**Hand-over note: ride-on laser screed**

I visited a maker of concrete-floor tools that sells through dealers. Its contractors still strike off floors by hand, and want a ride-on screed that levels and compacts fresh concrete to the plane of a rotating laser. First plan: 150 machines a year.

**Work**
- A 2.5 m strip per pass, within 3 mm under a 3 m straightedge; 300 m² an hour, moves included.
- Concrete arrives raked up to 15 mm high, with 20 mm stones.
- Most slabs are 100 to 150 mm thick, some 300 mm. The machine stands on the sub-base, in the wet concrete.
- Some floors fall to drains, so each end of the tool needs its own height.
- Ruts reach 100 mm, and all wheels must keep driving.
- At least 2.5 km/h between bays.
- Four hours without refilling or recharging. Halls are open or well aired.

**Limits**
- At most 1,100 kg dry, because site cranes set it on upper floors.
- At most 3.5 m wide, and 2.3 m high with the tool raised, for hall doors.
- The driver weighs 100 kg. Up to 30 kg of concrete clings to the tool. It must not tip on a 10 degree ramp, even with nobody aboard.
- One stop button halts everything. Contractors also want a hand-held remote control.

**Must fit**
Dealers already stock the laser receivers: 12 V, CAN, clamped on a 40 mm round pole.

**Money and shop**
Works cost should stay under €14,000, with €25,000 for all tooling. The maker is a welding and sheet-metal shop. Its press brake folds 2.5 m at most, and its lathe takes nothing longer than about a metre.

Dealers do the servicing with ordinary hand tools. Machines get hosed down daily, and not always gently.

---

## What the concrete asks

The machine levels while reversing, so the tool trails the wheels and wipes out their tracks. In order come a plough, an auger and a vibrating beam.

The hardest pull comes when the plough digs in until the wheels slip. I take 1,700 N on each plough half, 3,400 N in all, about a third of the weight with driver.

My mass budget is 860 kg. A tally of the pieces comes nearer 985 kg, so I calculate with 985.

## Choices that shape the machine

| Question | Chosen | Rejected, and why |
|---|---|---|
| Energy | Petrol engine, hydraulics | Battery: 9 kW for 4 h is 36 kWh, about 300 kg; the machine would pass 1,200 kg |
| Steering | Rear axle, rigid body | Front steering: that axle carries some 836 of 985 kg |
| Tool guidance | Lift cylinders guide the tool themselves | Separate slides: more surfaces to keep clean of concrete |
| Wheels | Rolled rim, cut disc | Cast wheel: its tooling takes too much of €25,000 |
| Covers | Vacuum-formed ASA | Injection moulding: a mould for a 1.66 m hood exceeds the whole budget |

## Standing on a rutted sub-base

The front axle is welded to the two 100 x 50 x 5 rails. The rear axle swings 8.5 degrees each way on a lengthwise pin. With a 1,080 mm track, one rear wheel can stand 1,080 x sin 8.5° = 160 mm above the other.

The head hangs far forward, so the tail needs weight. Three 12 mm plates under the step add 39 kg, and the seat arm is built from three 20 mm plates. The centre of gravity then lies an estimated 180 mm behind the front axle, leaving 985 x 180 / 1,190 = 149 kg on the rear one.

## Two masts that hold a plane

Each mast has a 45 mm rod running right through a 60 mm bore. The head hangs from its foot and a receiver sits on its top, so each receiver moves with its own end of the head.

Bending sets the rod size. At the lowest position the blade's edge is 759 mm below the guide: 1,700 x 759 / 8,946 mm³ = 144 N/mm². At the foot's 20 mm cross hole the lever is only 277 mm, but about 2,700 mm³ of section modulus remain: 174 N/mm² if both masts share alike, about 220 on the left one, nearer the pitch cylinder. These are nominal: the hole's notch under repeated loads has still to be worked out. A 30 mm rod would see about 490 at the guide, past the yield of C45.

Stroke is 400 mm, taking the beam's sole from 10 mm below ground to 390 above. With the masts fully unlike, their foot pins lie 46 mm further apart, so the right one runs in a slot with 48 mm outward.

## Head, auger and beam

The head is 2.9 m long and the brake folds 2.5 m. The channel is therefore 2,355 mm with two welded ends, and the plough comes in halves. Webs close the channel's upper corners into torsion boxes, tied by six 10 mm bulkheads.

Travel gets 3 L/min while screeding: 3 / (4 x 0.315) = 2.4 rpm, or 5 m/min. A 15 mm surplus over 2.5 m makes 0.19 m³/min. The auger, 200 mm across on a 100 mm tube with 140 mm pitch, sweeps 0.49 m³/min at 150 rpm, so it runs under half full. The bulkheads clear its flights by 44 mm, enough for two stones.

The beam is welded aluminium, 2,500 mm long, on rubber mounts. Its 5 and 6 mm walls aim at a first natural frequency near 75 Hz, clear of the 50 Hz vibrator; clinging concrete lowers it, by how much is still to be measured.

## Force against need

| Axis | Needs | Gets |
|---|---|---|
| Each front wheel, the pair bearing 72% of the weight with driver | 3,400 x 0.72 / 2 x 0.335 m = 410 N m; up to 572 on wheels for 300 mm slabs | 490 N m |
| Steering | 308 kg x 9.81 x 0.7 x 0.1 m = 210 N m, more in wet gravel | 1,100 N m |
| Each lift | half of about 320 kg, 1.6 kN | 1,237 mm² x 12 N/mm² = 15 kN |
| Pitch | 3,400 x 0.277 = 940 N m | 1,590 mm² x 3 N/mm² x 0.248 m = 1,180 N m |
| Auger | to be measured in concrete | 250 N m |

An 11 cm³ pump at 3,600 rpm gives about 36 L/min. At 180 bar that is 10.8 kW of oil, within a 17 kW engine.

## Making 150 a year

| Pieces | Material | Process |
|---|---|---|
| Frame, axles, head, carrier | S235; head bulkheads, plough and carrier's end plates S355 | laser, brake, saw, weld |
| Barrels, glands | S355 | turned; barrels honed after welding |
| Rods | C45, hard chrome | ground bar; at 1,354 mm too long for the lathe, so the ends are machined on a gantry mill |
| Hubs, pins; kingpins, auger stubs | C45; S355 | turned |
| Rims; discs | 6063-T6; 5052-H32 | extruded and rolled; laser |
| Beam, splash baffle | 5052-H32 | laser, brake, weld |
| Manifold | 6061-T6 | milled, drilled |
| Hood, pods, tail deck | ASA | vacuum formed, with draft and round corners |
| Tanks, console | S235 | laser, brake, weld |

Engine, pump, orbital motors, valves, steering and pitch cylinders, bearings, seat and all electrics are bought.

## Hoses and wires

Six valves stand on one manifold under the hood. Hoses to masts and head rise through trimmed slots in the nose deck, and the auger's pair crosses to the head in a long arch. Rear-wheel hoses hang slack for full lock. The harness follows the left side frame to the console.

The stop button cuts the control supply: valves shut, the pump unloads, the wheel brakes close, and the ignition is earthed. The remote's receiver talks to the controller on CAN.

## Building and servicing

The chassis is welded first. Then come front motors, rear axle, engine, valves, tanks, pods, wheels and masts. The head is built on a bench and pinned on with its carrier; tail deck, console, hood and seat follow. The hood opens 45 degrees on a gas spring, and the tanks slide in from the tail.

## Check against the brief

- **2.5 m strip:** met by the beam. The auger's flights stop 80 mm short of its left end, where only the plough cuts.
- **3 mm flatness:** to be tested.
- **300 m²/h:** 750 while screeding, about 375 if half the time goes on moves; to be tested.
- **15 mm surplus, 20 mm stones:** sized for; to be tested.
- **Slabs to 300 mm:** missed. The head reaches that height, but the step's bolts hang 183 mm above ground, so with 15 mm of surplus the step drags in slabs above about 165 mm. A low step was the price of easy mounting. The step must clear 315 mm, 132 more than now, and so must the wheel hoses and both axles. This asks for wheels of up to 335 + 132 = 467 mm radius, with more room at full lock, motors for 410 x 467 / 335 = 572 N m and masts set lower in the frame; their weight and the new tipping angle have to be worked out.
- **Separate end heights:** met, up to about 300 mm apart at the masts before the low end meets the ground.
- **100 mm ruts:** met under one wheel or along one side, 160 mm. Missed when two diagonal wheels stand in full ruts at once, which asks for 200 mm: the rear axle must swing 11 degrees, 1,080 x sin 11° = 206 mm, and rails, arches and hoses make room for it. A flow divider keeps all wheels driving when one slips.
- **2.5 km/h:** met by calculation, 3.2, with 32 L/min through the travel valve.
- **Four hours:** about 22 L usable at 4.7 L/h gives 4.7 h; to be tested.
- **1,100 kg:** 985 by tally, above my own budget and before the larger wheels; to be weighed.
- **Width and height:** met, 3.10 m of 3.5 and 2.04 m of 2.3.
- **Driver, clinging concrete, 10 degree ramp:** estimated to tip forward at 16 degrees with nobody aboard, head raised and 30 kg on it, and sooner on the larger wheels; to be tested.
- **Stop and remote:** provided; to be tested.
- **Receivers:** met, 40 mm poles, with 12 V and CAN through the signal trunk.
- **Press brake and lathe:** met; the beam's sole uses the brake's full 2.5 m, and the longest piece on the lathe is the 645 mm barrel.
- **Hand tools:** met. With holes in their faces, the masts' glands and the bolted pins would need a pin spanner. The glands therefore have six blind holes round their rims for a plain 10 mm bar, and every bolted pin has a flat on its head and a welded stop against it, which holds the pin while its nut is turned.
- **Hosing down:** to be tested. The hood's crown is perforated, so a baffle hangs 40 mm under it and sheds the water between the valves and the pump. Its open ends leave the air 245 cm², where the crown's 68 holes have 137. The console is not sealed, and an open relay board would get wet in it, so relays and fuses sit in a bought box to IP66.
- **Cost:** not costed. Cut-and-rolled wheels, formed covers and folded steel serve it, but the works cost must be reckoned against €14,000 and the tooling against €25,000 before release.

With its relief at 50 bar, a stalled pitch cylinder would put 1,970,000 / (12 x 52² / 6) = 364 N/mm² on the neck of the carrier's left end plate, the one nearer the cylinder, past the yield even of S355. The relief is therefore set to 30 bar and both end plates are cut from S355; that still gives 1,180 N m and at most 1,180,000 / (12 x 52² / 6) = 218 N/mm² there.

Weak spots remain. Fresh concrete attacks aluminium wherever the sole's coating wears through, so the sole must get a wear face that concrete leaves alone, such as a stainless strip insulated from the aluminium, and the beam's frequency be worked out anew with it. At 3.1 m by 3.4 m, the machine overhangs an ordinary lorry bed unless the head is unpinned; whether contractors will do that for each move is a question to the maker, not answered yet.

The model below has neither the larger wheels, with all that they bring, nor the wider swing of the rear axle, nor the sole's wear face yet; release waits for all three.

design.py (build123d, millimetres) builds the pieces and their assembly, and ends with product, the parts list, where each made piece names the folder of its shop programs. Its other words: bodies: what moves as one, the first standing still; joins: how the copies of a body hold; joints: a tree, each at 0 in the pose drawn; stops: copies that meet at the end of a range; loops: pins that close a linkage; rolls: how it runs on the floor; cables: drawn only; order: each copy with the way it comes from, and how far; show: about six seconds of the product at work; along: threaded on before the wire is fixed; seat: steadied by a rider; carries: the load of its use; yearly: how many are made in a year; spec: the ratings, loads, sizes and flows of such a product; drives: what moves each axis; tools: tool points with their payload. Part 1 of 6:

FILE: design.py
"""Ride-on laser screed: four driven wheels, rear steering, two masts, and a head with plough, auger and vibrating beam.

x runs from the front axle to the tail, -y is the driver's left, z is up.
"""

import contextlib
import functools
import math

from build123d import *


SIDES, MIDDLE = (-1, 1), [(0, 0)]

# Wheels. Along the axle, sizes run outward from the motor's flange.
WHEELBASE, TYRE_R, MOTOR_FACE, WHEEL_MID = 1190, 335, 508, 32
KNOBS, SPOKES, RIM_R, DISC_T = 44, 6, 240, 15
RIM = [(RIM_R, -17), (RIM_R, 17), (250, 24), (253, 29), (270, 30), (270, 25), (256, 24), (254, 19), (245, 12), (245, -12), (254, -19), (256, -24), (270, -25), (270, -30), (253, -29), (250, -24)]
HUB_AT, HUB_D, HUB_L, HUB_FLANGE, HUB_FLANGE_D, WHEEL_PCD = 22, 128, 82, 12, 186, 160
CAP_D, CAP_T, CAP_SINK, CAP_PCD = 116, 10, 8, 72
SAE_PILOT, SAE_BOLTS = 82.55, 106.4  # SAE A flange
MOTOR_L, MOTOR_PCD, MOTOR_SHAFT, MOTOR_SHAFT_END = 165, 130, 32, 92
PLATE_T, PLATE_HALF, PLATE_TOP, WEB_T = 12, 85, 413, 8

# Chassis
RAIL_W, RAIL_H, RAIL_WALL, WALL, TUBE_R = 50, 100, 5, 4, 6
RAIL_IN, RAIL_OUT, RAIL_LOW, RAIL_TOP, RAIL_FRONT, TAIL = 185, 235, 395, 495, -110, 1455
BEARER, BEARER_TOP, FRONT_BEARER, VALVE_BEARER, ENGINE_BEARERS, COOLER_BEARER = 50, 545, -55, 115, (470, 730), 855
NOSE_HALF, NOSE_T, BELLY, BELLY_T = 388, 4, 450, 3
BELLY_DRAIN, BELLY_DRAINS = 20, [(x, side * 365) for x in (-305, -140) for side in SIDES]  # rain and wash water leave the battery's well at its corners
MAST_X, MAST_Y, CROSSBEAM, CROSSBEAM_HALF, DECK = -764, 860, 100, 805, 836
CROSSBEAM_Z, CROSSBEAM_BACK = DECK - CROSSBEAM / 2, MAST_X + CROSSBEAM / 2
NOSE = [(CROSSBEAM_BACK, DECK - CROSSBEAM + 6), (-525, DECK - CROSSBEAM + 6), (-330, BELLY), (118, BELLY), (-262, DECK), (CROSSBEAM_BACK, DECK)]  # the raised plough's lip passes under its flat front
FLANK, FRAME_T, SEAM, BULKHEAD = 325, 4, 1182, 1188
STEP_FRONT, STEP_BACK, STEP_LOW, TREAD = 1396, 1775, 190, 232
TREAD_T, TREAD_SLOTS = 5, [((x, side * y), (x, side * (y + 50))) for x in range(1442, 1740, 48) for y in (70, 150) for side in SIDES]
WEIGHT_T, WEIGHTS, WEIGHT_BOLTS, SEAT_ARM_T = 12, 3, [(1514, side * 190) for side in SIDES], 20  # step and seat arm are heavy, to balance the head
REAR_EYE_Y, REAR_EYE_Z = 175, 431
SEAT_X, SOCKET, SOCKET_LOW, SOCKET_TOP, SEAT_Z = 1890, 70, 305, 475, 790
SEAT_ARM = [(1480, 262), (1740, 350), (SEAT_X - SOCKET / 2, SOCKET_TOP - 10)]
CROSS_MEMBER, EYE_X, DECK_SLOT_X, COLUMN_TOP = 600, -620, -630, 690
LAMP_Y, BOX_SCREWS, CLAMP_Y, OUTER_CLAMP_Y, CLAMP_Z = 540, (-74, 74), (48, -608), -870, 805

# Rear axle
SWING_Z, SWING, BEAM_W, BEAM_H, BOSS_L, SWING_PIN = 320, 8.5, 60, 80, 94, 30
KINGPIN_Y, KINGPIN_D, BEARING_D, BEARING_T, BEARINGS_Z, HOUSING_Z, YOKE_Z = 440, 40, 80, 19.75, (440, 520), (430, 526), (472, 492)  # bearings 30208
KNUCKLE_Z, KNUCKLE_T, KNUCKLE_LOW, GUSSET_T, SHIM = 405, 20, 259, 15, 0.5
ARM_L, ARM_LEAN, ARM_Z, TIE_T, EYE_T = 170, 18, 304, 15, 26  # Ackermann: the inner wheel turns 40 degrees, the outer 30
CLEVIS = (0, PLATE_T + EYE_T + 2)  # a plate under and one over the cylinder's eye
ARM_END = (-ARM_L * math.cos(math.radians(ARM_LEAN)), KINGPIN_Y - ARM_L * math.sin(math.radians(ARM_LEAN)))
ANCHOR, STEER_CLOSED, STEER_STROKE = (-150, 100), 400, 176
STEER_L = math.dist(ANCHOR, (ARM_END[0], -ARM_END[1]))
PIN, PIN_PLAY, END_PLAY, CLIP_AT = 20, 0.11, 0.5, 5.2  # d9: the pins are plated, and the bushes close as they are pressed in
BUSH_D, BUSH_FLANGE, SWING_FLAT, PIN_FLAT = 25, 1.5, 16, 12
PIVOT_SHIM = 2  # rings of 0.5 on each side of a head lug; they change sides until head and carrier, two long weldments, fit
GRIPS = {"Pivot pin": 26.5 + 2 * PIVOT_SHIM, "Foot pin": 74}

# Masts: bore 60, rod 45, stroke 400
BARREL_D, BORE, ROD_D, BARREL_Z, GLAND_HEAD, GLAND_REACH, GLAND_THREAD = 80, 60, 45, (750, 1395), 25, 90, 64
PISTON_Z, PISTON_L, PISTON_PIN, ROD_LOW, ROD_TOP = 950, 65, 12, 371, 1725
ROD_FOOT = [(ROD_D / 2 - less, ROD_LOW + z) for less, z in ((1.75, 0), (0.75, 3), (0.75, 42), (0, 45))]
ROD_TIP, SEAL_GAP, WIPER_GROOVE = [(ROD_D / 2, ROD_TOP - 4), (ROD_D / 2 - 1.5, ROD_TOP)], 0.15, (GLAND_HEAD - 7, GLAND_HEAD - 2)
BAND_T, GLAND_BAND, PISTON_BAND, PISTON_SEAL, PISTON_RING = 1.5, (-30, -5), (15, 35), (41, 44.2), (52, 56)
LIFT = [BARREL_Z[0] + GLAND_REACH - PISTON_Z, BARREL_Z[1] - GLAND_REACH - PISTON_Z - PISTON_L]
COLLAR_T, COLLAR_W, COLLAR_Z, COLLAR_BOLT, CHEEK_T = 20, 110, (762, 822), 41, 8
CHEEK_BOLTS = [(y, z) for y in (-690, -762) for z in (762, 812)]
PORT_Z, PIPE_X, PIPE_D, PIPE_R, BLOCK_Z, BLOCK_X, BLOCK_PORTS = (848, 1340), 65, 10, 15, (915, 990), 85, (932, 973)
PIPES = [[(PIPE_X, 0, start), (PIPE_X, 0, port), (BORE / 2 + 3, 0, port)] for start, port in zip((BLOCK_Z[0] + 8, BLOCK_Z[1] - 8), PORT_Z)]
POLE_IN, POLE_D, POLE_L, POLE_ARM_T, RECEIVER_Z, RECEIVER_X = 148, 40, 520, 10, 1400, -72
POLE_PIN, POLE_PIN_Z, BURST_L = 6, 12 - POLE_L, 36

# Head carrier
PIVOT_Z, FORK_GAP, FORK_T, FORK_Z, FORK_Y, FOOT_PLAY = 395, 46, 12, (370, 422), (815, 944), 48  # masts 400 unlike draw the foot pins 46 apart
FOOT_SLACK = 5  # the slot runs on inward, for masts that stand closer than the carrier's forks
CARRIER, CARRIER_X, CARRIER_Z, PITCH = 60, -880, 445, 8
PITCH_Y, TRUNNION, PITCH_EYE, LUG_GAP, LUG_T = -355, (-1062, 480), (-968, 235), 32, 12
TRUNNION_BOLTS, PITCH_L, PITCH_STROKE = [(-975, 465), (-975, 515)], math.dist(TRUNNION, PITCH_EYE), 76
SWING_GRIP, PITCH_GRIP, STEER_GRIP = BOSS_L + 7 + 2 * PLATE_T, EYE_T + 2 + 2 * FORK_T, CLEVIS[1] + PLATE_T + 4 + TIE_T
LUG_Y = FORK_Y[1] + FORK_T + PIVOT_SHIM + BUSH_FLANGE + END_PLAY + FORK_T / 2

# Head
HEAD_FRONT, HEAD_BACK, HEAD_TOP, HEAD_SKIRT, HEAD_LIP, HEAD_T, HEAD_R = -925, -585, 360, 180, 285, 3, 4
RIB_FIRST, RIB_PITCH, RIB_T = 1060, 785, 8
RIBS_Y = [RIB_FIRST - k * RIB_PITCH for k in range(4)]
HEAD_ENDS, HANGER_Y, HANGER_T, HANGER_TOP, STUD_IN, STUD_X, LOCK_Z = (-1455, 1313), (-1425, 1305), 8, 335, 36, 66, 305
AUGER_X, AUGER_Z, AUGER_R, AUGER_TUBE, AUGER_WALL, FLIGHT_PITCH, FLIGHT_T, FLIGHTS = -768, 205, 100, 100, 4, 140, 4, 18
STUB_SEAT, STUB_D, AUGER_DISC_T = 40.015, 49.8, 12  # the seat is m5, ground
GREASE_BORE, GREASE_D, GREASE_AT, GREASE_NECK, AUGER_SEAL_L = 6, 4, 13, 48, 8
AUGER_MID, AUGER_L = sum(HANGER_Y) / 2, HANGER_Y[1] - HANGER_Y[0] - 80
HOUSING_D, HOUSING_L, HOUSING_PCD, COVER_PCD, SEAT_AT, SEAT_L, END_FLOAT = 130, 42, 100, 110, 17, 18, 2  # bearing 6208; its outer ring may slide
PLOUGH_Y, PLOUGH_Z, PLOUGH_T, PLOUGH_BOLT_Z = (-1410, 1450), (118, 372), 5, 320
PLOUGH_HALF, PLOUGH_BOLTS = (PLOUGH_Y[1] - PLOUGH_Y[0]) / 2, (-670, -250, 250, 670)
PLOUGH_MIDS = [PLOUGH_Y[0] + PLOUGH_HALF / 2, PLOUGH_Y[1] - PLOUGH_HALF / 2]
WING_ROOT, WING_BEND, WING_TIP, WING_Z = 1068, 1165, (-1095, 1410), (140, 350)
WING_PATH = [(HEAD_FRONT, WING_ROOT), (HEAD_FRONT, WING_BEND), WING_TIP]
STIFFENER_Y = 790
WING_BOLTS = [(y, z) for y in (1085, 1135) for z in (205, 325)]
BRACKET_BOLTS, SENSOR = [(PITCH_Y + y, z) for y in (-58, 58) for z in (205, 265)], (AUGER_X, -130)

# Vibrating beam
BEAM_Y, BEAM_L, BEAM_FRONT, BEAM_BACK, SOLE, BEAM_DECK, BEAM_TOP, BEAM_BOLT_Z = -150, 2500, -1245, -1016, 100, 160, 218, 200
BEAM_T, STRIP_T, SOLE_R = 5, 6, 8  # keeps the beam's first mode half as high again as the vibrator's 50 Hz
SOLE_PATH = [(-1295, SOLE + 12), (-1268, SOLE), (-1015, SOLE), (-958, BEAM_DECK)]
ARMS_Y, SADDLE_T, SADDLE_TOP, SADDLE_BOLTS, VIB_BOLTS = (BEAM_Y - 706, BEAM_Y + 706), 5, 229, (-47, 47), (-126, 0, 126)
MOUNT_L, SMALL_MOUNT_L, ARM_T = 30, 20, 6
ARM_BOLTS, ARM_MOUNTS_X, ARM_FLOOR = [(y, z) for y in (-55, 55) for z in (215, 330)], (-1215, -1075), SADDLE_TOP + MOUNT_L
BAY, STONE_GAP, BOX_T, HEAD_BULKHEAD_T = 470, 44, 2, 10  # two stones of 20 pass the flights
BULKHEADS_Y, UNDER_TOP = [BEAM_Y + BAY * (k - 2.5) for k in range(6)], HEAD_TOP - HEAD_T
FRONT_WEB = [(-790, UNDER_TOP), (-805, UNDER_TOP), (HEAD_FRONT + HEAD_T, 292), (HEAD_FRONT + HEAD_T, 279)]  # the webs close the channel's corners to two torsion boxes
REAR_WEB = [(HEAD_BACK - HEAD_T - BOX_T, HEAD_LIP + 16), (HEAD_BACK - HEAD_T - BOX_T, HEAD_LIP + BOX_T), (-642, HEAD_LIP + BOX_T), (-708, UNDER_TOP), (-723, UNDER_TOP)]
STRAP_BOLTS, VIB_X, VIB_H, VIB_FEET = (1220, 1305, 1390), -1150, 78, [(x, y) for x in (-50, 50) for y in (-62, 62)]
SKID_Y, SKID_R, SKID_TURN, SKID_T = 1334, 125, 68, 0.4  # drawn free: 12 N of the concrete lift the spring leaf's tip to the sole's level

# Power unit
PTO_X, CRANK_H, ENGINE_PLATE_T, ENGINE_MOUNT_Y = 470, 133, 8, 165
CRANK_Z = BEARER_TOP + MOUNT_L + ENGINE_PLATE_T + CRANK_H
ENGINE_FEET, BELL_L, BELL_D, BELL_PCD, BELL_PILOT, EXHAUST = [(x, y) for x in (45, 205) for y in (-98, 98)], 132, 140, 178, 146, (329, 770)
MANIFOLD_X, MANIFOLD_W, MANIFOLD_L, MANIFOLD_H, STATION, PORT_DEPTH, GALLERY_DEPTH, GALLERY_X = 30, 90, 350, 80, 50, 22, 62, 15
TRAY_T, SANDWICH_H, RELIEF_Y, RELIEF = 8, 40, 143, 20
STATIONS = [STATION * (k - 2.5) for k in range(6)]
CETOP_BOLTS = [(-21.5, -15.5), (19, -16.25), (19, 16.25), (-21.5, 15.5)]  # ISO 4401-03, about the middle of the ports
CETOP_PORT = 10.4  # seen from above with the closer pair of bolts on the left, T lies at +y and P at -y
MANIFOLD_BOLTS = [(x, y) for x in (-34, 34) for y in (-163, 163)]
TANK_L, TANK_HALF, TANK_H, TANK_T, TANK_X, TANK_Y, TANK_FOOT = 418, 95, 330, 3, 1207, 102, 223  # side by side, oil on the left; both fillers lie under the hood
NECK, NECK_X, NECK_Y, NECK_H, DRAIN, DRAIN_H = 48, -132, 47, 24, (123, -45), 14
TANK_BOLTS = [(end * TANK_FOOT, -end * y) for end in SIDES for y in (8, 72)]
RETURN_Z, RETURN_D = 64, 28  # the filter's outlet tube ends under the lowest oil level
RETURN_L = TANK_H + NECK_H - RETURN_Z
GAUGE_Y, GAUGE_Z, OIL_OUTLET, FUEL_OUTLET = -138, (140, 280), (-54, 85), (-54, 32)
COOLER, FAN_T, FAN_Z, EXHAUST_HOLE, TAIL_PIPE_L = (50, 270, 270), 52, 137, 66, 160
FAN_SCREWS = [(y, FAN_Z + z) for y in (-96, 96) for z in (-116, 116)]
BATTERY_X, BATTERY, BATTERY_BOLT = -235, (129, 238, 225), 150
BATTERY_PAD_T, STRAP_H = 12, BATTERY[2] + 8  # the strap squeezes its pad by a third
CONTACTOR_AT, CONTACTOR_EARS, CONTACTOR_H = (BATTERY_X, -260), [(0, -40), (0, 40)], 62
RADIO_AT, RADIO_EARS, RADIO_H, RADIO_PLUG = (BATTERY_X, 270), [(0, -55), (0, 55)], 40, (57, 0, 20)

# Covers
HOOD_WALL, POD_WALL, FLANGE_Y, HOOD_FRONT, DRAFT = 3.6, 3.4, 385, -475, 4
TIER_LOW = [(-422, 690), (-407, 866), (-222, 1016), (525, 1183), (860, 974), (1560, 974), (1580, 690)]
TIER_TOP = [(-450, 690), (-435, 880), (-255, 1050), (535, 1220), (870, 1010), (1590, 1010), (1610, 690)]
SILL, TAIL_TOP = [(-600, 840), (-255, 840), (-132, 717), (612, 932), (1700, 932)], TIER_TOP[4][1]
CROWN_AT, CROWN_H, AERIAL_AT, HANDLE_X, HANDLE_HALF = 583, 22, 330, 1140, 105
BAFFLE_HALF, BAFFLE_L, BAFFLE_DROP, BAFFLE_T = 204, 360, 40, 1.5  # under the crown's holes
CROWN_HOLES = [(32 * (i - 3.5), 38 * (j - 4 + i % 2 / 2)) for i in range(8) for j in range(9 - i % 2)]
POD_ROOT, POD_FACE = [(-140, 712), (612, 930), (1444, 930), (1444, 728), (945, 680), (700, 440), (146, 440)], 438
SKIRT = [(-168, 716, 8), (-150, 743, 8), (608, 962, 30), (TAIL - 1, 962), (TAIL - 1, 685), (985, 674, 100), (876, 578, 150), (834, 428, 8), (138, 428, 8)]  # the tyre passes it at full lock and swing
VENTS = [((274, 676), (634, 843)), ((360, 623), (669, 799)), ((449, 570), (705, 755)), ((537, 519), (741, 712))]
POD_SCREWS = [(0, 774), (620, 950), (1150, 950), (1420, 950), (1400, 700), (812, 452)]
CATCH_X, STRIKER_T, RUNGS_X = 930, 1.5, (520, 800)
CATCH_SCREWS = [(CATCH_X + x, 930) for x in (-18, 18)]
LOCK_X, WINDOW_TOP = 1155, 950  # the hood lock's cam reaches under the bulkhead's top bar
HINGE, HINGE_Y, HINGE_BOLTS, HOOD_OPEN = (-490, 848), 200, (-25, 25), 45
STRUT_Y, STRUT_FOOT, STRUT_AT, STRUT_DROP = -244, (VALVE_BEARER, 580), 355, 32
POST_Y, POST_SCREWS, BASE_SCREW_Z, WALL_LOW, PANEL_SCREW_Y = 306, (730, 775, 900, 945), 980, 465, 218
PANEL_SCREWS = {"through": [(side * 88, WALL_LOW + 13) for side in SIDES] + [(k * PANEL_SCREW_Y, BASE_SCREW_Z) for k in (-1, 0, 1)], "wall": [(side * PANEL_SCREW_Y, z) for side in SIDES for z in (520, 745)]}
LINER_T, LINER_TOP, LINER_SCREWS, RATING_PLATE = 1.5, 690, [(905, RAIL_LOW + RAIL_H / 2), (1435, 669)], (150, 565)

# Console
CONSOLE_HALF, CONSOLE_T = 235, 2.5
CONSOLE_FRONT = [(1247, 1330), (1210, 1268), (1272, TAIL_TOP + 1)]
CONSOLE_BACK = [(1458, TAIL_TOP + 0.5), (1458, 1146), (1280, 1330), (1249.3, 1330)]
SHELF_X, SHELF_Z, SHELF, SHELF_L, BAR_Y, STICK_Y, BAR_RISE, BAR_BEND = 1330, 1150, (70, 40), 160, 142, 62, 50, 78
SIDE_KNOB, KEY, SIDE_SCREWS, FLOOR_BOLTS = (1354, 1074), (-185, 1084), [(1312, 1030), (1424, 1030)], [(x, y) for x in (1305, 1430) for y in (-208, 208)]
BUTTONS, DIALS, GAUGES, DISPLAY, BANKS = [(-122, -30), (0, -30), (122, -30)], [(0, -180), (0, -224)], [(-165, -100), (165, -100)], (0, -104), [(-125, -202), (125, -202)]
DISPLAY_SCREWS, BANK_SCREWS = [(x, y) for x in (-88, 88) for y in (-43, 43)], [(-68, 0), (68, 0)]
DOOR_LOCKS, DOOR_SCREWS = [(-155, -26), (155, -26)], [(-155, -245), (155, -245)]
FLOOR_X, CONTROLLER_Y, PAD_T, BOARD_Y, BOARD, BOARD_LIFT = 1368, 110, 8, -108, (120, 150), 12
RELAY_FOOT, RELAY_H = 3, 24  # the relay box, from its standoffs up
BOARD_TERMINALS = [(-50, 20), (-50, -36), (46, -48), (46, -8), (-14, 67), (20, 67), (44, 38)]  # feed, earth, engine, trunk, stop button, key, controller
BOARD_HOLES, CONTROLLER_EARS = [(x, y) for x in (-54, 54) for y in (-69, 69)], [(-66, 0), (66, 0)]

# Standard parts: pitch, and sizes of ISO 4017 bolts (across flats, head) and ISO 4032 nuts (height)
THREAD = {3: 0.5, 4: 0.7, 5: 0.8, 6: 1, 8: 1.25, 10: 1.5, 12: 1.75, 16: 2, 20: 2.5, 24: 3}
HEX = {6: (10, 4, 5.2), 8: (13, 5.3, 6.8), 10: (16, 6.4, 8.4), 12: (18, 7.5, 10.8), 16: (24, 10, 14.8), 20: (30, 12.5, 18)}
CAP_HEAD, BUTTON_HEAD = {3: (5.5, 2.5), 5: (8.5, 4), 8: (13, 6), 12: (18, 10)}, {4: (7.6, 2.2, 2.5), 6: (10.5, 3.3, 4)}  # ISO 4762, ISO 7380
WASHER, LOCK_RING = {6: (6.4, 12, 1.6), 10: (10.5, 20, 2), 12: (13, 24, 2.5), 16: (17, 30, 3), 20: (21, 37, 3)}, {6: 1.8, 8: 2.4, 10: 3, 12: 3.6, 16: 4.8, 20: 6}  # ISO 7089, ISO 7040
RIVET, RIVET_L = {4: 6, 6: 9, 8: 11}, {4: 11, 6: 14, 8: 17}  # blind rivet nuts: hole, length
HOSE, BIG_HOSE, SUCTION, PORT_PITCH, SUCTION_PITCH, PORT_THREAD = 16, 22, 27, 1.5, 2, 13  # ports M16 x 1.5, M22 x 1.5 and M27 x 2, ISO 9974
END_L, ELBOW_L, RISE, FERRULE = 52, 44, {HOSE: 28, BIG_HOSE: 34, SUCTION: 36}, {HOSE: 21, SUCTION: 40}


# ---------------------------------------------------------------- features
ADD, CUT, KEEP = Mode.ADD, Mode.SUBTRACT, Mode.INTERSECT
PLANES = {"x": Plane.YZ, "y": Plane.XZ, "z": Plane.XY}


def sin(angle):
    return math.sin(math.radians(angle))


def cos(angle):
    return math.cos(math.radians(angle))


def ring(diameter, count, start=0, about=(0, 0)):
    return [(about[0] + diameter / 2 * cos(start + 360 * k / count), about[1] + diameter / 2 * sin(start + 360 * k / count)) for k in range(count)]


def shifted(spots, by):
    return [(u + by[0], v + by[1]) for u, v in spots]


def mirrored(half):
    """An outline that is symmetric about its second axis, from one half."""
    return [*half, *[(-c[0], *c[1:]) for c in reversed(half)]]


def sloped(a, b, along=0):
    """The plane across the machine through two corners of a side view; its x runs from a to b."""
    run = Vector(b[0] - a[0], 0, b[1] - a[1]).normalized()
    return Plane(Vector(a[0], 0, a[1]) + run * along, x_dir=run, z_dir=(-run.Z, 0, run.X))


def facing(point, way, across=None):
    """A frame whose z points along way."""
    way = Vector(way).normalized()
    return Plane(point, x_dir=across or ((0, 1, 0) if abs(way.X) > 0.99 else Vector(1, 0, 0) - way * way.X), z_dir=way).location


def sweep_sketch(draw, axis, start, end, mode):
    """Extrudes what draw() sketches. axis: "x" (sketch in y, z), "y" (in x, z), "z" (in x, y) or a plane."""
    base = PLANES[axis] if isinstance(axis, str) else axis
    way = Vector(0, 1, 0) if isinstance(axis, str) and axis == "y" else base.z_dir
    with BuildSketch(Plane(base.origin + way * start, x_dir=base.x_dir, z_dir=base.z_dir)) as sketch:
        draw(sketch)
    extrude(sketch.sketch, amount=end - start, dir=way, mode=mode)


def pad(axis, corners, start, end, mode=ADD):
    """A prism on an outline; a corner's third number is its radius."""
    def draw(sketch):
        Polygon(*[c[:2] for c in corners], align=None)
        for c in corners:
            if c[2:] and c[2]:
                fillet(sketch.vertices().sort_by_distance((*c[:2], 0))[0], c[2])
    sweep_sketch(draw, axis, start, end, mode)


def block(axis, first, second, start, end, radius=0, mode=ADD):
    (a, b), (c, d) = first, second
    pad(axis, [(a, c, radius), (b, c, radius), (b, d, radius), (a, d, radius)], start, end, mode)


def boss(axis, diameter, spots, start, end, mode=ADD):
    def draw(sketch):
        for spot in spots:
            add(Pos(*spot) * Face(Wire.make_circle(diameter / 2)))
    sweep_sketch(draw, axis, start, end, mode)


def holes(axis, diameter, spots, start, end):
    boss(axis, diameter, spots, start, end, CUT)


def tapped(axis, size, spots, face, depth, pitch=None, beyond=None):
    """Blind threads; depth has the sign of the way in. The core hole goes three pitches further."""
    pitch = pitch or THREAD[size]
    holes(axis, size, spots, face, face + depth)
    holes(axis, round(size - pitch + 0.01, 1), spots, face, face + depth + math.copysign(beyond or 3 * pitch, depth))


def ports(frames, size=HOSE, depth=PORT_THREAD):
    for frame in frames:
        holes(Plane(frame), size, MIDDLE, -depth, 0)


def slots(axis, width, ends, start, end, mode=CUT):
    def draw(sketch):
        for a, b in ends:
            SlotCenterPoint(((a[0] + b[0]) / 2, (a[1] + b[1]) / 2), b, width)
    sweep_sketch(draw, axis, start, end, mode)


def box_tube(axis, width, height, wall, start, end, radius=TUBE_R):
    block(axis, (-width / 2, width / 2), (-height / 2, height / 2), start, end, radius)
    block(axis, (wall - width / 2, width / 2 - wall), (wall - height / 2, height / 2 - wall), start, end, max(radius - wall, 0), CUT)


def inset(path, by):
    """An open run of corners, moved to its left."""
    runs = [(Vector(*b[:2]) - Vector(*a[:2])).normalized() for a, b in zip(path, path[1:])]
    shifts = [(u + v) * (by / (1 + u.dot(v))) for u, v in zip(runs[:1] + runs, runs + runs[-1:])]
    return [(c[0] - s.Y, c[1] + s.X) for c, s in zip(path, shifts)]


def fold(axis, path, thickness, radius, start, end):
    """Bent sheet that lies to the left of the path; radius is the inside one."""
    left = [(b[0] - a[0]) * (c[1] - b[1]) > (b[1] - a[1]) * (c[0] - b[0]) for a, b, c in zip(path, path[1:], path[2:])]
    near = [0, *[radius + thickness * turn for turn in left], 0]
    far = [0, *[radius + thickness * (not turn) for turn in left], 0]
    pad(axis, [(*c, r) for c, r in zip(path, near)] + [(*c, r) for c, r in zip(inset(path, thickness), far)][::-1], start, end)


def turned(profile, mode=ADD):
    """A body of revolution about z, from corners (radius, z); a third number is a corner's radius."""
    with BuildSketch(Plane.XZ) as sketch:
        Polygon(*[c[:2] for c in profile], align=None)
        for c in profile:
            if c[2:]:
                fillet(sketch.vertices().sort_by_distance((*c[:2], 0))[0], c[2])
    revolve(sketch.sketch, Axis.Z, mode=mode)


def drilled(frames, diameter, depth):
    """Blind holes that end in the drill's point, each against its frame's z."""
    r = diameter / 2
    bit = Solid.revolve(Face(Wire.make_polygon([(0, 0, 2), (r, 0, 2), (r, 0, -depth), (0, 0, -depth - 0.3 * diameter)])), 360, Axis.Z)
    add([frame * bit for frame in frames], mode=CUT)


def sleeve(inside, outside, start, end):
    turned([(inside / 2, start), (outside / 2, start), (outside / 2, end), (inside / 2, end)])


def hexagon(flats, start, end, mode=ADD):
    pad("z", ring(flats / cos(30), 6), start, end, mode)


def bent(points, radius, diameter, wall=0):
    """Rod or tube through corners in space."""
    with BuildLine() as line:
        FilletPolyline(*points, radius=radius)
    with BuildSketch(Plane(points[0], z_dir=Vector(points[1]) - Vector(points[0]))) as section:
        Circle(diameter / 2)
        if wall:
            Circle(diameter / 2 - wall, mode=CUT)
    sweep(section.sketch, path=line.wire())


FRONT, BACK, LEFT, RIGHT, DOWN, UP = (-1, 0, 0), (1, 0, 0), (0, -1, 0), (0, 1, 0), (0, 0, -1), (0, 0, 1)
SLOPE = sloped(*TIER_TOP[2:4])
CROWN, AERIAL = sloped(*TIER_TOP[2:4], CROWN_AT), sloped(*TIER_TOP[2:4], AERIAL_AT)
STRUT_SEAT = sloped(*TIER_TOP[2:4], STRUT_AT).offset(-HOOD_WALL)
STRUT_HEAD = (STRUT_SEAT.offset(-STRUT_DROP).origin.X, STRUT_SEAT.offset(-STRUT_DROP).origin.Z)
STRUT_L = math.dist(STRUT_FOOT, STRUT_HEAD)
DESK = Plane(sloped(CONSOLE_BACK[2], CONSOLE_BACK[1]).origin, x_dir=(0, 1, 0), z_dir=sloped(CONSOLE_BACK[2], CONSOLE_BACK[1]).z_dir)
DOOR = Plane((CONSOLE_FRONT[1][0], 0, CONSOLE_FRONT[1][1]), x_dir=(0, -1, 0), z_dir=sloped(CONSOLE_FRONT[2], CONSOLE_FRONT[1]).z_dir)
PLOUGH_BOLTS_Y = [mid + y for mid in PLOUGH_MIDS for y in PLOUGH_BOLTS]


# ---------------------------------------------------------------- chassis
def make_rail():
    with BuildPart() as rail:
        box_tube("x", RAIL_W, RAIL_H, RAIL_WALL, RAIL_FRONT, TAIL)
        holes("y", RIVET[6], [(LINER_SCREWS[0][0], 0)], RAIL_W / 2 - RAIL_WALL, RAIL_W / 2)
    return rail.part


def make_cross_member():
    with BuildPart() as member:
        box_tube("y", RAIL_W, RAIL_H, RAIL_WALL, -RAIL_IN, RAIL_IN)
        holes("x", RIVET[6], [(y, z - RAIL_TOP + RAIL_H / 2) for y, z in PANEL_SCREWS["through"] if z < RAIL_TOP], RAIL_W / 2 - RAIL_WALL, RAIL_W / 2)
        holes("z", RIVET[8], [(0, side * TANK_Y + y) for side in SIDES for x, y in TANK_BOLTS if x > 0], RAIL_H / 2 - RAIL_WALL, RAIL_H / 2)
    return member.part


def make_axle_web():
    with BuildPart() as web:
        pad("x", mirrored([(MOTOR_FACE, 285), (MOTOR_FACE, PLATE_TOP), (RAIL_OUT + 0.2, PLATE_TOP), (RAIL_OUT + 0.2, RAIL_LOW), (RAIL_IN - 0.2, RAIL_LOW), (RAIL_IN - 0.2, RAIL_TOP - 8)]), -WEB_T / 2, WEB_T / 2)
        slots("x", 90, [((-90, 385), (90, 385))], -WEB_T, WEB_T)
    return web.part


def make_axle_cover():
    with BuildPart() as cover:
        block("z", (-PLATE_HALF, PLATE_HALF), (RAIL_OUT, MOTOR_FACE + PLATE_T), 0, 6)
    return cover.part


def make_motor_plate():
    top = PLATE_TOP - TYRE_R
    with BuildPart() as plate:
        pad("z", mirrored([(PLATE_HALF, -top, 6), (PLATE_HALF, top)]), 0, PLATE_T)
        holes("z", SAE_PILOT + 0.45, MIDDLE, 0, PLATE_T)
        holes("z", 13.5, ring(MOTOR_PCD, 4, 45), 0, PLATE_T)
    return plate.part


def make_axle_hanger():
    with BuildPart() as hanger:
        pad("x", mirrored([(34, SWING_Z - 36, 24), (58, RAIL_LOW, 20), (RAIL_IN - 0.2, RAIL_LOW + 6), (RAIL_IN - 0.2, RAIL_TOP - 6)]), -PLATE_T / 2, PLATE_T / 2)
        holes("x", SWING_PIN + 0.2, [(0, SWING_Z)], -PLATE_T, PLATE_T)
    return hanger.part


def make_pin_keeper():  # lies against the flat of the swing pin's head
    with BuildPart() as keeper:
        block("x", (-25, 25), (SWING_Z + SWING_FLAT + 0.3, SWING_Z + SWING_FLAT + 15), 0, 6, 2)
    return keeper.part


def make_front_bearer():
    with BuildPart() as tube:
        box_tube("y", BEARER, BEARER, WALL, -NOSE_HALF, NOSE_HALF)
    return tube.part


def bearer(half):  # the large holes let a socket in to the nuts
    spots = [(0, side * ENGINE_MOUNT_Y) for side in SIDES]
    with BuildPart() as tube:
        box_tube("y", BEARER, BEARER, WALL, -half, half)
        holes("z", 11, spots, 0, BEARER)
        holes("z", 30, spots, -BEARER, 0)
    return tube.part


def make_bearer():
    return bearer(FLANK - FRAME_T)


def make_cooler_bearer():
    return bearer(RAIL_OUT)


def make_cable_rung():
    with BuildPart() as rung:
        box_tube("z", 15, 15, 1.5, 555, 920, 2)
    return rung.part


def make_valve_tray():
    with BuildPart() as tray:
        block("z", (FRONT_BEARER - MANIFOLD_X, VALVE_BEARER - MANIFOLD_X - 10), (-190, 190), 0, TRAY_T, 8)
        holes("z", 8, MANIFOLD_BOLTS, 0, TRAY_T)
    return tray.part


def make_nose_cheek():
    """Its foot stands on the front axle's box."""
    foot = mirrored([(-PLATE_HALF, BELLY), (-PLATE_HALF, PLATE_TOP + 6)])
    with BuildPart() as cheek:
        pad("y", NOSE[:3] + foot + NOSE[3:], -NOSE_T / 2, NOSE_T / 2)
    return cheek.part


def make_nose_rib():  # carries the lifting eye
    with BuildPart() as rib:
        block("y", (CROSSBEAM_BACK, -545), (NOSE[0][1] + BELLY_T, DECK - 4), -3, 3)
    return rib.part


def make_cheek_strap():
    edge = [NOSE[4], NOSE[3]]
    with BuildPart() as strap:
        pad("y", [*edge, (edge[1][0] - 70, BELLY), inset(edge, -50)[0]], -NOSE_T / 2, NOSE_T / 2)
    return strap.part


def make_belly_plate():
    with BuildPart() as belly:
        fold("y", [(CROSSBEAM_BACK + 1, NOSE[0][1]), *NOSE[1:3], (RAIL_FRONT, BELLY), (RAIL_FRONT, RAIL_TOP)], BELLY_T, 6, -NOSE_HALF, NOSE_HALF)
        holes("z", RIVET[8], [(BATTERY_X, side * BATTERY_BOLT) for side in SIDES], BELLY, BELLY + BELLY_T)
        holes("z", RIVET[6], shifted(CONTACTOR_EARS, CONTACTOR_AT) + shifted(RADIO_EARS, RADIO_AT), BELLY, BELLY + BELLY_T)
        holes("z", BELLY_DRAIN, BELLY_DRAINS, BELLY, BELLY + BELLY_T)
    return belly.part


def make_nose_deck():
    with BuildPart() as deck:
        block("z", (CROSSBEAM_BACK - 0.3, HINGE[0] + 5), (-NOSE_HALF, NOSE_HALF), -4, 0)
        slots("z", 80, [((DECK_SLOT_X, side * 90), (DECK_SLOT_X, side * 310)) for side in SIDES], -4, 0)
        holes("z", RIVET[6], [(HINGE[0] - 28, side * HINGE_Y + y) for side in SIDES for y in HINGE_BOLTS], -4, 0)
    return deck.part


def make_lifting_eye():
    with BuildPart() as eye:
        pad("y", mirrored([(60, 0), (42, 105, 44)]), -PLATE_T / 2, PLATE_T / 2)
        holes("y", 44, [(0, 58)], -PLATE_T, PLATE_T)
    return eye.part


def make_rear_eye():  # with the front eye, two of them carry the machine level under a spreader beam
    with BuildPart() as eye:
        pad("y", [(0, -30), (68, -28, 26), (68, 28, 26), (0, 30)], -PLATE_T / 2, PLATE_T / 2)
        holes("y", 26, [(40, 0)], -PLATE_T, PLATE_T)
    return eye.part


def make_crossbeam():
    half = CROSSBEAM / 2
    with BuildPart() as beam:
        box_tube("y", CROSSBEAM, CROSSBEAM, WALL, -CROSSBEAM_HALF, CROSSBEAM_HALF)
        holes("x", 21.5, shifted(CHEEK_BOLTS, (0, -CROSSBEAM_Z)), -half, half)
        holes("x", RIVET[8], [(y, CLAMP_Z - CROSSBEAM_Z) for y in CLAMP_Y], -half, WALL - half)
        holes("z", RIVET[8], [(0, side * LAMP_Y) for side in SIDES], half - WALL, half)
        holes("z", RIVET[6], [(0, y) for y in BOX_SCREWS], half - WALL, half)
    return beam.part


def make_crush_sleeve():  # keeps the crossbeam from being crushed
    with BuildPart() as tube:
        sleeve(13.3, 21.3, -CROSSBEAM / 2, CROSSBEAM / 2)
    return tube.part


def make_right_cheek():
    with BuildPart() as cheek:
        block("x", (CROSSBEAM_HALF - 70, MAST_Y + 58), (DECK - CROSSBEAM + 8, DECK + 4), -CHEEK_T / 2, CHEEK_T / 2, 4)
        holes("x", 11, [(MAST_Y + side * COLLAR_BOLT, z) for side in SIDES for z in COLLAR_Z], -CHEEK_T, CHEEK_T)
    return cheek.part


def make_left_cheek():
    with BuildPart() as cheek:
        block("x", (-MAST_Y - 58, CHEEK_BOLTS[0][0] + 30), (DECK - CROSSBEAM + 8, DECK + 4), -CHEEK_T / 2, CHEEK_T / 2, 4)
        holes("x", 13, CHEEK_BOLTS, -CHEEK_T, CHEEK_T)
        holes("x", 11, [(side * COLLAR_BOLT - MAST_Y, z) for side in SIDES for z in COLLAR_Z], -CHEEK_T, CHEEK_T)
        holes("x", 8, [(OUTER_CLAMP_Y, CLAMP_Z)], -CHEEK_T, CHEEK_T)
    return cheek.part


def make_bulkhead():
    side = FLANK - FRAME_T
    with BuildPart() as bulkhead:
        pad("x", mirrored([(RAIL_OUT, RAIL_TOP), (RAIL_OUT, LINER_TOP + 1), (side, LINER_TOP + 10), (side, 960), (265, 960), (265, 1000, 10)]), 0, 3)
        pad("x", mirrored([(205, RAIL_TOP - 1), (205, 760, 30), (290, 830, 20), (290, WINDOW_TOP, 20)]), 0, 3, CUT)
        holes("x", 6.6, [(y, z) for y, z in PANEL_SCREWS["through"] if z > RAIL_TOP], 0, 3)
    return bulkhead.part


def make_side_frame():
    with BuildPart() as frame:
        pad("y", SKIRT, -FRAME_T / 2, FRAME_T / 2)
        pad("y", [(-70, 705, 15), (610, 905, 30), (SEAM - 40, 905, 30), (SEAM - 40, 725, 30), (960, 714, 30), (822, 570, 30), (70, 570, 30)], -FRAME_T, FRAME_T, CUT)
        block("y", (SEAM + 50, TAIL - 50), (750, 905), -FRAME_T, FRAME_T, 30, CUT)
        slots("y", 70, [((215, 500), (385, 500)), ((545, 500), (655, 500))], -FRAME_T, FRAME_T)
        holes("y", RIVET[6], POD_SCREWS, -FRAME_T, FRAME_T)
        holes("y", 4, CATCH_SCREWS, -FRAME_T, FRAME_T)
    return frame.part


def make_tail_post():
    with BuildPart() as post:
        block("x", (-15, 15), (700, 960), -6, 0)
        holes("x", 6, [(0, z) for z in POST_SCREWS], -6, 0)
    return post.part


def make_strut_lug():
    with BuildPart() as lug:
        pad("y", mirrored([(19, 0), (15, STRUT_FOOT[1] - BEARER_TOP + 15, 12)]), 0, 12)
        holes("y", 8, [(0, STRUT_FOOT[1] - BEARER_TOP)], 0, 12)
    return lug.part


def make_step_side():
    with BuildPart() as side:
        pad("y", [(STEP_FRONT, STEP_LOW, 4), (STEP_BACK, STEP_LOW, 4), (STEP_BACK, TREAD), (TAIL + 10, RAIL_TOP - 8), (STEP_FRONT, RAIL_TOP - 8)], -4, 4)
        pad("y", [(1445, 258, 8), (1665, 258, 6), (1505, 390, 8), (1445, 390, 8)], -4, 4, CUT)
    return side.part


def make_tread():
    with BuildPart() as tread:
        fold("y", [(STEP_BACK, STEP_LOW), (STEP_BACK, TREAD), (STEP_FRONT, TREAD), (STEP_FRONT, STEP_LOW)], TREAD_T, 6, -RAIL_OUT, RAIL_OUT)
        slots("z", 14, TREAD_SLOTS, TREAD - TREAD_T, TREAD)
        holes("z", 13.5, WEIGHT_BOLTS, TREAD - TREAD_T, TREAD)
    return tread.part


def make_step_weight():  # the tread drains through it
    with BuildPart() as plate:
        block("z", (STEP_FRONT + 12, STEP_BACK - 12), (8 - RAIL_OUT, RAIL_OUT - 8), -WEIGHT_T, 0, 8)
        slots("z", 14, TREAD_SLOTS, -WEIGHT_T, 0)
        holes("z", 13.5, WEIGHT_BOLTS, -WEIGHT_T, 0)
    return plate.part


def make_seat_arm():
    with BuildPart() as arm:
        pad("y", [(SEAT_ARM[0][0], TREAD), (STEP_BACK - 11, TREAD), (SEAT_ARM[2][0], SOCKET_LOW), SEAT_ARM[2], (*SEAT_ARM[1], 8), SEAT_ARM[0]], -SEAT_ARM_T / 2, SEAT_ARM_T / 2)
    return arm.part


def make_seat_arm_cover():
    with BuildPart() as cover:
        fold("y", SEAT_ARM, 4, 4, -29, 29)
    return cover.part


def make_seat_socket():
    with BuildPart() as socket:
        box_tube("z", SOCKET, SOCKET, WALL, SOCKET_LOW, SOCKET_TOP)
    return socket.part


def socket_cap(bore):
    with BuildPart() as cap:
        block("z", (-SOCKET / 2, SOCKET / 2), (-SOCKET / 2, SOCKET / 2), 0, 6, TUBE_R)
        holes("z", bore, MIDDLE, 0, 6)
    return cap.part


def make_socket_top():
    return socket_cap(50.3)


def make_socket_foot():
    return socket_cap(11)


# ---------------------------------------------------------------- rear axle and steering
def make_axle_beam():
    with BuildPart() as beam:
        box_tube("y", BEAM_W, BEAM_H, RAIL_WALL, -320, 320)
        holes("x", 50, MIDDLE, -BEAM_W, BEAM_W)
    return beam.part


def make_swing_boss():
    end = BOSS_L / 2
    with BuildPart() as tube:
        turned([(19.5, -end), (24.4, -end), (24.9, 0.5 - end), (24.9, end - 0.5), (24.4, end), (19.5, end), (19, end - 0.5), (19, 0.5 - end)])
    return tube.part


def bolt_pin(diameter, grip, size, head):
    """The nut is drawn up against its shoulder, so that the fork is not pinched."""
    r, t, shoulder, end = (diameter - PIN_PLAY) / 2, size / 2, grip + END_PLAY, grip + 1.5 * size + 2
    with BuildPart() as pin:
        turned([(0, head), (diameter / 2 + 4, head), (diameter / 2 + 5, head - 1), (diameter / 2 + 5, 0), (r, 0), (r, 0.5 - shoulder), (r - 0.5, -shoulder), (t, -shoulder), (t, 2 - end), (t - 2, -end), (0, -end)])
    return pin.part


def make_swing_pin():
    with BuildPart() as pin:
        add(bolt_pin(SWING_PIN, SWING_GRIP, 20, 6))
        block("z", (-SWING_PIN, SWING_PIN), (SWING_FLAT, SWING_PIN), 0, 6, mode=CUT)
    return pin.part


def stopped_pin(grip):
    with BuildPart() as pin:
        add(bolt_pin(PIN, grip, 16, 3))
        block("z", (PIN_FLAT, PIN), (-PIN, PIN), 0, 3, mode=CUT)
    return pin.part


def make_steering_pin():
    return stopped_pin(STEER_GRIP)


def make_cylinder_pin():
    return stopped_pin(PITCH_GRIP)


def make_pin_stop():  # lies against the flat of a steering or cylinder pin's head, in the pin's own frame
    with BuildPart() as stop:
        block("z", (PIN_FLAT + 0.3, PIN_FLAT + 10), (-8, 8), 0, 3)
    return stop.part


def make_axle_cheek():
    with BuildPart() as cheek:
        pad("x", [(170, 288, 6), (320, 288), (320, 425, 25), (385, 448), (385, YOKE_Z[0]), (275, YOKE_Z[0]), (258, 352, 12), (170, 352, 6)], -5, 5)
    return cheek.part


def make_yoke_plate():
    with BuildPart() as plate:
        pad("z", mirrored([(45, 277 - KINGPIN_Y), (70, -40, 40), (70, 64, 50)]), *YOKE_Z)
        holes("z", 96.4, MIDDLE, *YOKE_Z)
    return plate.part


def make_kingpin_housing():
    (low, top), r = HOUSING_Z, BEARING_D / 2 - 0.02  # P7
    first, second = BEARINGS_Z[0] + BEARING_T, BEARINGS_Z[1] - BEARING_T
    with BuildPart() as housing:
        turned([(r + 1, low), (49, low), (50, low + 1), (50, YOKE_Z[0]), (48, YOKE_Z[0]), (48, top - 1), (47, top), (r + 1, top), (r, top - 1), (r, second), (36, second), (36, first), (r, first), (r, low + 1)])
    return housing.part


def make_kingpin():
    r, top = KINGPIN_D / 2, BEARINGS_Z[1] - SHIM - KNUCKLE_Z
    shoulder = BEARINGS_Z[0] - KNUCKLE_Z
    with BuildPart() as pin:
        turned([(0, 0), (r - 1, 0), (r, 1), (r, KNUCKLE_T), (27.5, KNUCKLE_T), (27.5, shoulder - 1), (26.5, shoulder), (r, shoulder), (r, top - 1), (r - 1, top), (0, top)])
        tapped("z", 16, MIDDLE, top, -32)
    return pin.part


def make_kingpin_washer():
    with BuildPart() as washer:
        sleeve(17.5, 52, 0, 6)
    return washer.part


def make_knuckle_top():
    with BuildPart() as plate:
        pad("z", mirrored([(35, -45, 15), (PLATE_HALF, -15, 10), (PLATE_HALF, MOTOR_FACE - KINGPIN_Y)]), 0, KNUCKLE_T)
        holes("z", KINGPIN_D + 0.3, MIDDLE, 0, KNUCKLE_T)
    return plate.part


def make_knuckle_gusset():
    with BuildPart() as gusset:
        block("x", (-8, MOTOR_FACE - KINGPIN_Y), (KNUCKLE_LOW, KNUCKLE_Z), -GUSSET_T / 2, GUSSET_T / 2)
    return gusset.part


def make_knuckle_floor():
    with BuildPart() as floor:
        block("z", (GUSSET_T - PLATE_HALF, PLATE_HALF - GUSSET_T), (-8, MOTOR_FACE - KINGPIN_Y), 0, 10)
    return floor.part


def make_steering_arm():
    x, y = ARM_END[0], ARM_END[1] - KINGPIN_Y
    with BuildPart() as arm:
        pad("z", [(-PLATE_HALF, -6), (-PLATE_HALF, 62), (x - 32, y, 20), (x, y - 32, 20)], -PLATE_T / 2, PLATE_T / 2)
        holes("z", PIN, [(x, y)], -PLATE_T, PLATE_T)
    return arm.part


def make_anchor_lug():
    with BuildPart() as lug:
        pad("z", [(-BEAM_W / 2, ANCHOR[1] - 30), (-BEAM_W / 2, ANCHOR[1] + 60), (ANCHOR[0] - 24, ANCHOR[1] + 24, 22), (ANCHOR[0] - 24, ANCHOR[1] - 24, 22)], 0, PLATE_T)
        holes("z", PIN, [ANCHOR], 0, PLATE_T)
    return lug.part


def make_tie_rod():
    ends = [(0, side * ARM_END[1]) for side in SIDES]
    with BuildPart() as rod:
        slots("z", 44, [ends], -TIE_T, 0, ADD)
        holes("z", BUSH_D, ends, -TIE_T, 0)
    return rod.part


def clevis_pin(grip, seat=0):
    """The clip's hole lies beyond a washer of 3. seat: the length under the head that is a press fit."""
    r, tight, end = (PIN - PIN_PLAY) / 2, PIN / 2 + 0.025, -grip - 14
    neck = [(tight, 0), (tight, 0.5 - seat), (r, -seat)] if seat else [(r, 0)]
    with BuildPart() as pin:
        turned([(0, 3), (13.5, 3), (14, 2.5), (14, 0), *neck, (r, end + 1.5), (r - 1.5, end), (0, end)])
        holes("x", 4.2, [(0, -grip - CLIP_AT)], -PIN, PIN)
    return pin.part


def make_pivot_pin():
    return clevis_pin(GRIPS["Pivot pin"], FORK_T)


def make_foot_pin():
    return clevis_pin(GRIPS["Foot pin"])


def make_rim():
    with BuildPart() as rim:
        turned(RIM)
    return rim.part


def make_wheel_disc():
    with BuildPart() as disc:
        boss("z", 2 * RIM_R - 0.3, MIDDLE, 0, DISC_T)
        with BuildSketch() as window:
            Circle(216)
            Circle(108, mode=CUT)
            Polygon((20, 0), (260, -100), (260, 100), align=None, mode=KEEP)
            fillet(window.vertices().group_by(Axis.X)[-1], 30)
            fillet(window.vertices().group_by(Axis.X)[0], 12)
        for spoke in range(SPOKES):
            extrude(window.sketch.rotate(Axis.Z, 360 * spoke / SPOKES), amount=DISC_T, mode=CUT)
        holes("z", 20, ring(412, SPOKES, 30), 0, DISC_T)
        holes("z", HUB_D + 0.4, MIDDLE, 0, DISC_T)
        holes("z", 11, ring(WHEEL_PCD, SPOKES, 30), 0, DISC_T)
    return disc.part


def make_hub():
    r, floor, bore = HUB_D / 2, HUB_L - CAP_SINK, MOTOR_SHAFT / 2 + 0.01
    with BuildPart() as hub:
        turned([(bore + 1, 0), (HUB_FLANGE_D / 2 - 1, 0), (HUB_FLANGE_D / 2, 1), (HUB_FLANGE_D / 2, HUB_FLANGE), (r, HUB_FLANGE), (r, HUB_L - 1), (r - 1, HUB_L), (CAP_D / 2 + 0.2, HUB_L), (CAP_D / 2 + 0.2, floor), (bore, floor), (bore, 1)])
        block("z", (0, MOTOR_SHAFT / 2 + 3.3), (-5, 5), 0, HUB_L, mode=CUT)  # keyway DIN 6885, 10 x 8
        holes("z", 10, ring(WHEEL_PCD, SPOKES, 30), 0, HUB_FLANGE)
        tapped("z", 8, ring(CAP_PCD, 2, 90), floor, -14)
    return hub.part


def make_hub_cap():
    with BuildPart() as cap:
        sleeve(13.5, CAP_D, 0, CAP_T)
        holes("z", 9, ring(CAP_PCD, 2, 90), 0, CAP_T)
    return cap.part


# ---------------------------------------------------------------- masts; x points to the machine's middle
def make_barrel():
    (low, top), r, thread = BARREL_Z, BORE / 2, GLAND_THREAD / 2
    mouth = [(thread, 0), (thread, 25), (thread + 0.5, 25), (thread + 0.5, 30), (r + 1, 30), (r, 33)]
    with BuildPart() as barrel:
        turned([(BARREL_D / 2, low), (BARREL_D / 2, top), *[(x, top - z) for x, z in mouth], *[(x, low + z) for x, z in reversed(mouth)]])
        holes("x", PIPE_D + 0.1, [(0, z) for z in PORT_Z], 0, BARREL_D)
    return barrel.part


def make_collar():
    with BuildPart() as collar:
        block("z", (-COLLAR_W / 2, COLLAR_W / 2), (0.1 - CROSSBEAM / 2, CROSSBEAM / 2 - 0.1), -COLLAR_T / 2, COLLAR_T / 2, 3)
        holes("z", BARREL_D + 0.4, MIDDLE, -COLLAR_T, COLLAR_T)
        for side in SIDES:
            tapped("y", 10, [(-COLLAR_BOLT, 0), (COLLAR_BOLT, 0)], side * CROSSBEAM / 2, -side * 16)
    return collar.part


def make_valve_block():
    with BuildPart() as body:
        block("z", (BARREL_D / 2, BLOCK_X), (-20, 20), *BLOCK_Z)
        faces = [facing((BLOCK_X, 0, z), BACK) for z in BLOCK_PORTS]
        ports(faces)
        drilled(faces, HOSE - PORT_PITCH, 28)
        for end, port in zip(BLOCK_Z, BLOCK_PORTS):
            holes("z", PIPE_D + 0.1, [(PIPE_X, 0)], end, port)
    return body.part


def feed_pipe(corners):
    with BuildPart() as pipe:
        bent(corners, PIPE_R, PIPE_D, 1.5)
    return pipe.part


def make_lower_pipe():
    return feed_pipe(PIPES[0])

def make_upper_pipe():
    return feed_pipe(PIPES[1])


def make_gland():
    """z = 0 bears on the barrel's end. From the top: wiper (groove to ISO 6195 A), rod seal, guide band."""
    bore, band, thread, r = ROD_D / 2 + SEAL_GAP, ROD_D / 2 + BAND_T + 0.04, GLAND_THREAD / 2, BORE / 2 - 0.05
    low, top = GLAND_BAND[0] - 0.1, GLAND_BAND[1] + 0.1
    with BuildPart() as gland:
        turned([(25.25, GLAND_HEAD), (39, GLAND_HEAD), (40, GLAND_HEAD - 1), (40, 0), (30.5, 0), (30.5, -4), (thread, -4), (thread, -22), (r, -24),
                (r, -36), (27.6, -36), (27.6, -40), (r, -40), (r, -44), (27.5, -46), (27.5, -GLAND_REACH), (bore + 1, -GLAND_REACH), (bore, 1 - GLAND_REACH),
                (bore, low), (band, low), (band, top), (bore, top), (bore, 2), (26.5, 2), (26.5, 10), (bore, 10), (bore, WIPER_GROOVE[0]), (26.5, WIPER_GROOVE[0]), (26.5, WIPER_GROOVE[1]), (25.25, WIPER_GROOVE[1])])
        drilled([facing((*spot, 14), (*spot, 0)) for spot in ring(BARREL_D, 6)], 10.5, 9)  # for a plain bar of 10
    return gland.part


def make_piston():
    """Pinned on the rod under its guide band; its nose leaves the lower port open. Seal groove to ISO 7425-1."""
    r, bore = BORE / 2 - SEAL_GAP, ROD_D / 2 + 0.03
    groove = lambda rim, floor, low, top: [(rim, low), (floor, low), (floor, top), (rim, top)]
    with BuildPart() as piston:
        turned([(bore + 0.5, 0), (27.5, 0), (27.5, 10), (r, 12), *groove(r, BORE / 2 - BAND_T - 0.04, PISTON_BAND[0] - 0.1, PISTON_BAND[1] + 0.1), *groove(r, 26.25, *PISTON_SEAL),
                (r, PISTON_L - 1), (r - 1, PISTON_L), (bore + 0.5, PISTON_L), (bore, PISTON_L - 0.5), *groove(bore, 24.9, *PISTON_RING)[::-1], (bore, 0.5)])
        holes("x", PISTON_PIN, [(0, sum(PISTON_BAND) / 2)], -BORE, BORE)
    return piston.part


def make_rod():
    """Cones lead the seals on at both ends; the foot is thinner than their lips, which so pass its cross hole untouched."""
    with BuildPart() as rod:
        turned([(0, ROD_LOW), *ROD_FOOT, *ROD_TIP, (0, ROD_TOP)])
        holes("y", PIN, [(0, PIVOT_Z)], -ROD_D, ROD_D)
        holes("x", PISTON_PIN, [(0, PISTON_Z + sum(PISTON_BAND) / 2)], -ROD_D, ROD_D)
        tapped("z", 16, MIDDLE, ROD_TOP, -30)
    return rod.part


def make_pole_arm():
    with BuildPart() as arm:
        slots("z", 50, [((0, 0), (POLE_IN, 0))], 0, POLE_ARM_T, ADD)
        holes("z", 17.5, MIDDLE, 0, POLE_ARM_T)
    return arm.part


def make_pole():
    with BuildPart() as pole:
        sleeve(POLE_D - 4, POLE_D, -POLE_L, 0)
        holes("x", POLE_PIN, [(0, POLE_PIN_Z)], -POLE_D, POLE_D)
    return pole.part


def make_pole_brace():
    edge = POLE_IN - POLE_D / 2
    with BuildPart() as brace:
        pad("y", [(42, 0), (66, 0), (edge, -100), (edge, -138)], -3, 3)
    return brace.part


# ---------------------------------------------------------------- head carrier
def make_carrier_tube():
    with BuildPart() as tube:
        box_tube("y", CARRIER, CARRIER, WALL, FORK_T - FORK_Y[0], FORK_Y[0] - FORK_T)
    return tube.part


def make_carrier_end():
    front, back, half = CARRIER_X - CARRIER / 2 - 4, MAST_X + FORK_GAP / 2 + FORK_T + 4, CARRIER / 2 + 4
    with BuildPart() as plate:
        pad("y", [(front, CARRIER_Z - half, 4), (MAST_X - 45, FORK_Z[0]), (back, FORK_Z[0], 4), (back, FORK_Z[1], 4), (MAST_X - 60, FORK_Z[1]), (CARRIER_X + half, CARRIER_Z + half, 4), (front, CARRIER_Z + half, 4)], -FORK_T / 2, FORK_T / 2)
    return plate.part


def fork_plate(play):
    with BuildPart() as plate:
        block("x", (FORK_Y[0] - MAST_Y, FORK_Y[1] - MAST_Y), (FORK_Z[0] - PIVOT_Z, FORK_Z[1] - PIVOT_Z), -FORK_T / 2, FORK_T / 2)
        if play:
            slots("x", BUSH_D + 0.3, [((-FOOT_SLACK, 0), (play, 0))], -FORK_T, FORK_T)
        else:
            holes("x", BUSH_D, MIDDLE, -FORK_T, FORK_T)
    return plate.part


def make_fork_plate():
    return fork_plate(0)


def make_slotted_fork_plate():  # the foot pin's bushes roll in it when the masts stand unlike
    return fork_plate(FOOT_PLAY)


def make_fork_end():
    half = FORK_GAP / 2 + FORK_T + 4
    with BuildPart() as plate:
        block("y", (-half, half), (FORK_Z[0] - PIVOT_Z, FORK_Z[1] - PIVOT_Z), -FORK_T / 2, FORK_T / 2, 4)
        holes("y", PIN, MIDDLE, -FORK_T, FORK_T)
    return plate.part


def make_cylinder_lug():
    front, top = CARRIER_X - CARRIER / 2, CARRIER_Z + CARRIER / 2
    with BuildPart() as lug:
        pad("y", [(front, top - 52), (front, top), (front + 52, top), (front + 40, top + 28, 10), (-945, 530, 20), (-995, 530, 8), (-995, 448, 8)], -LUG_T / 2, LUG_T / 2)
        holes("y", 12, TRUNNION_BOLTS, -LUG_T, LUG_T)
    return lug.part


def make_trunnion_plate():
    x, z = TRUNNION
    with BuildPart() as plate:
        pad("y", [(-955, 450, 8), (-955, 530, 8), (-995, 530, 20), (x - 26, z + 22, 22), (x - 26, z - 28, 22)], -LUG_T / 2, LUG_T / 2)
        holes("y", 13, TRUNNION_BOLTS, -LUG_T, LUG_T)
        holes("y", PIN, [TRUNNION], -LUG_T, LUG_T)
    return plate.part


# ---------------------------------------------------------------- head
def channel(start, end):
    """The auger's cover between two places along y, with the plough's holes that fall there."""
    fold("y", [(HEAD_BACK, HEAD_LIP), (HEAD_BACK, HEAD_TOP), (HEAD_FRONT, HEAD_TOP), (HEAD_FRONT, HEAD_SKIRT)], HEAD_T, HEAD_R, start, end)
    holes("x", 11, [(y, PLOUGH_BOLT_Z) for y in PLOUGH_BOLTS_Y if start < y < end], HEAD_BACK - HEAD_T, HEAD_BACK)


def make_head_channel():
    with BuildPart() as head:
        channel(RIBS_Y[-1], RIBS_Y[0])
        holes("x", 11, BRACKET_BOLTS + [spot for y in ARMS_Y for spot in shifted(ARM_BOLTS, (y, 0))], HEAD_FRONT, HEAD_FRONT + HEAD_T)
        holes("z", 6.6, shifted([(0, -44), (0, 44)], SENSOR), HEAD_TOP - HEAD_T, HEAD_TOP)
    return head.part
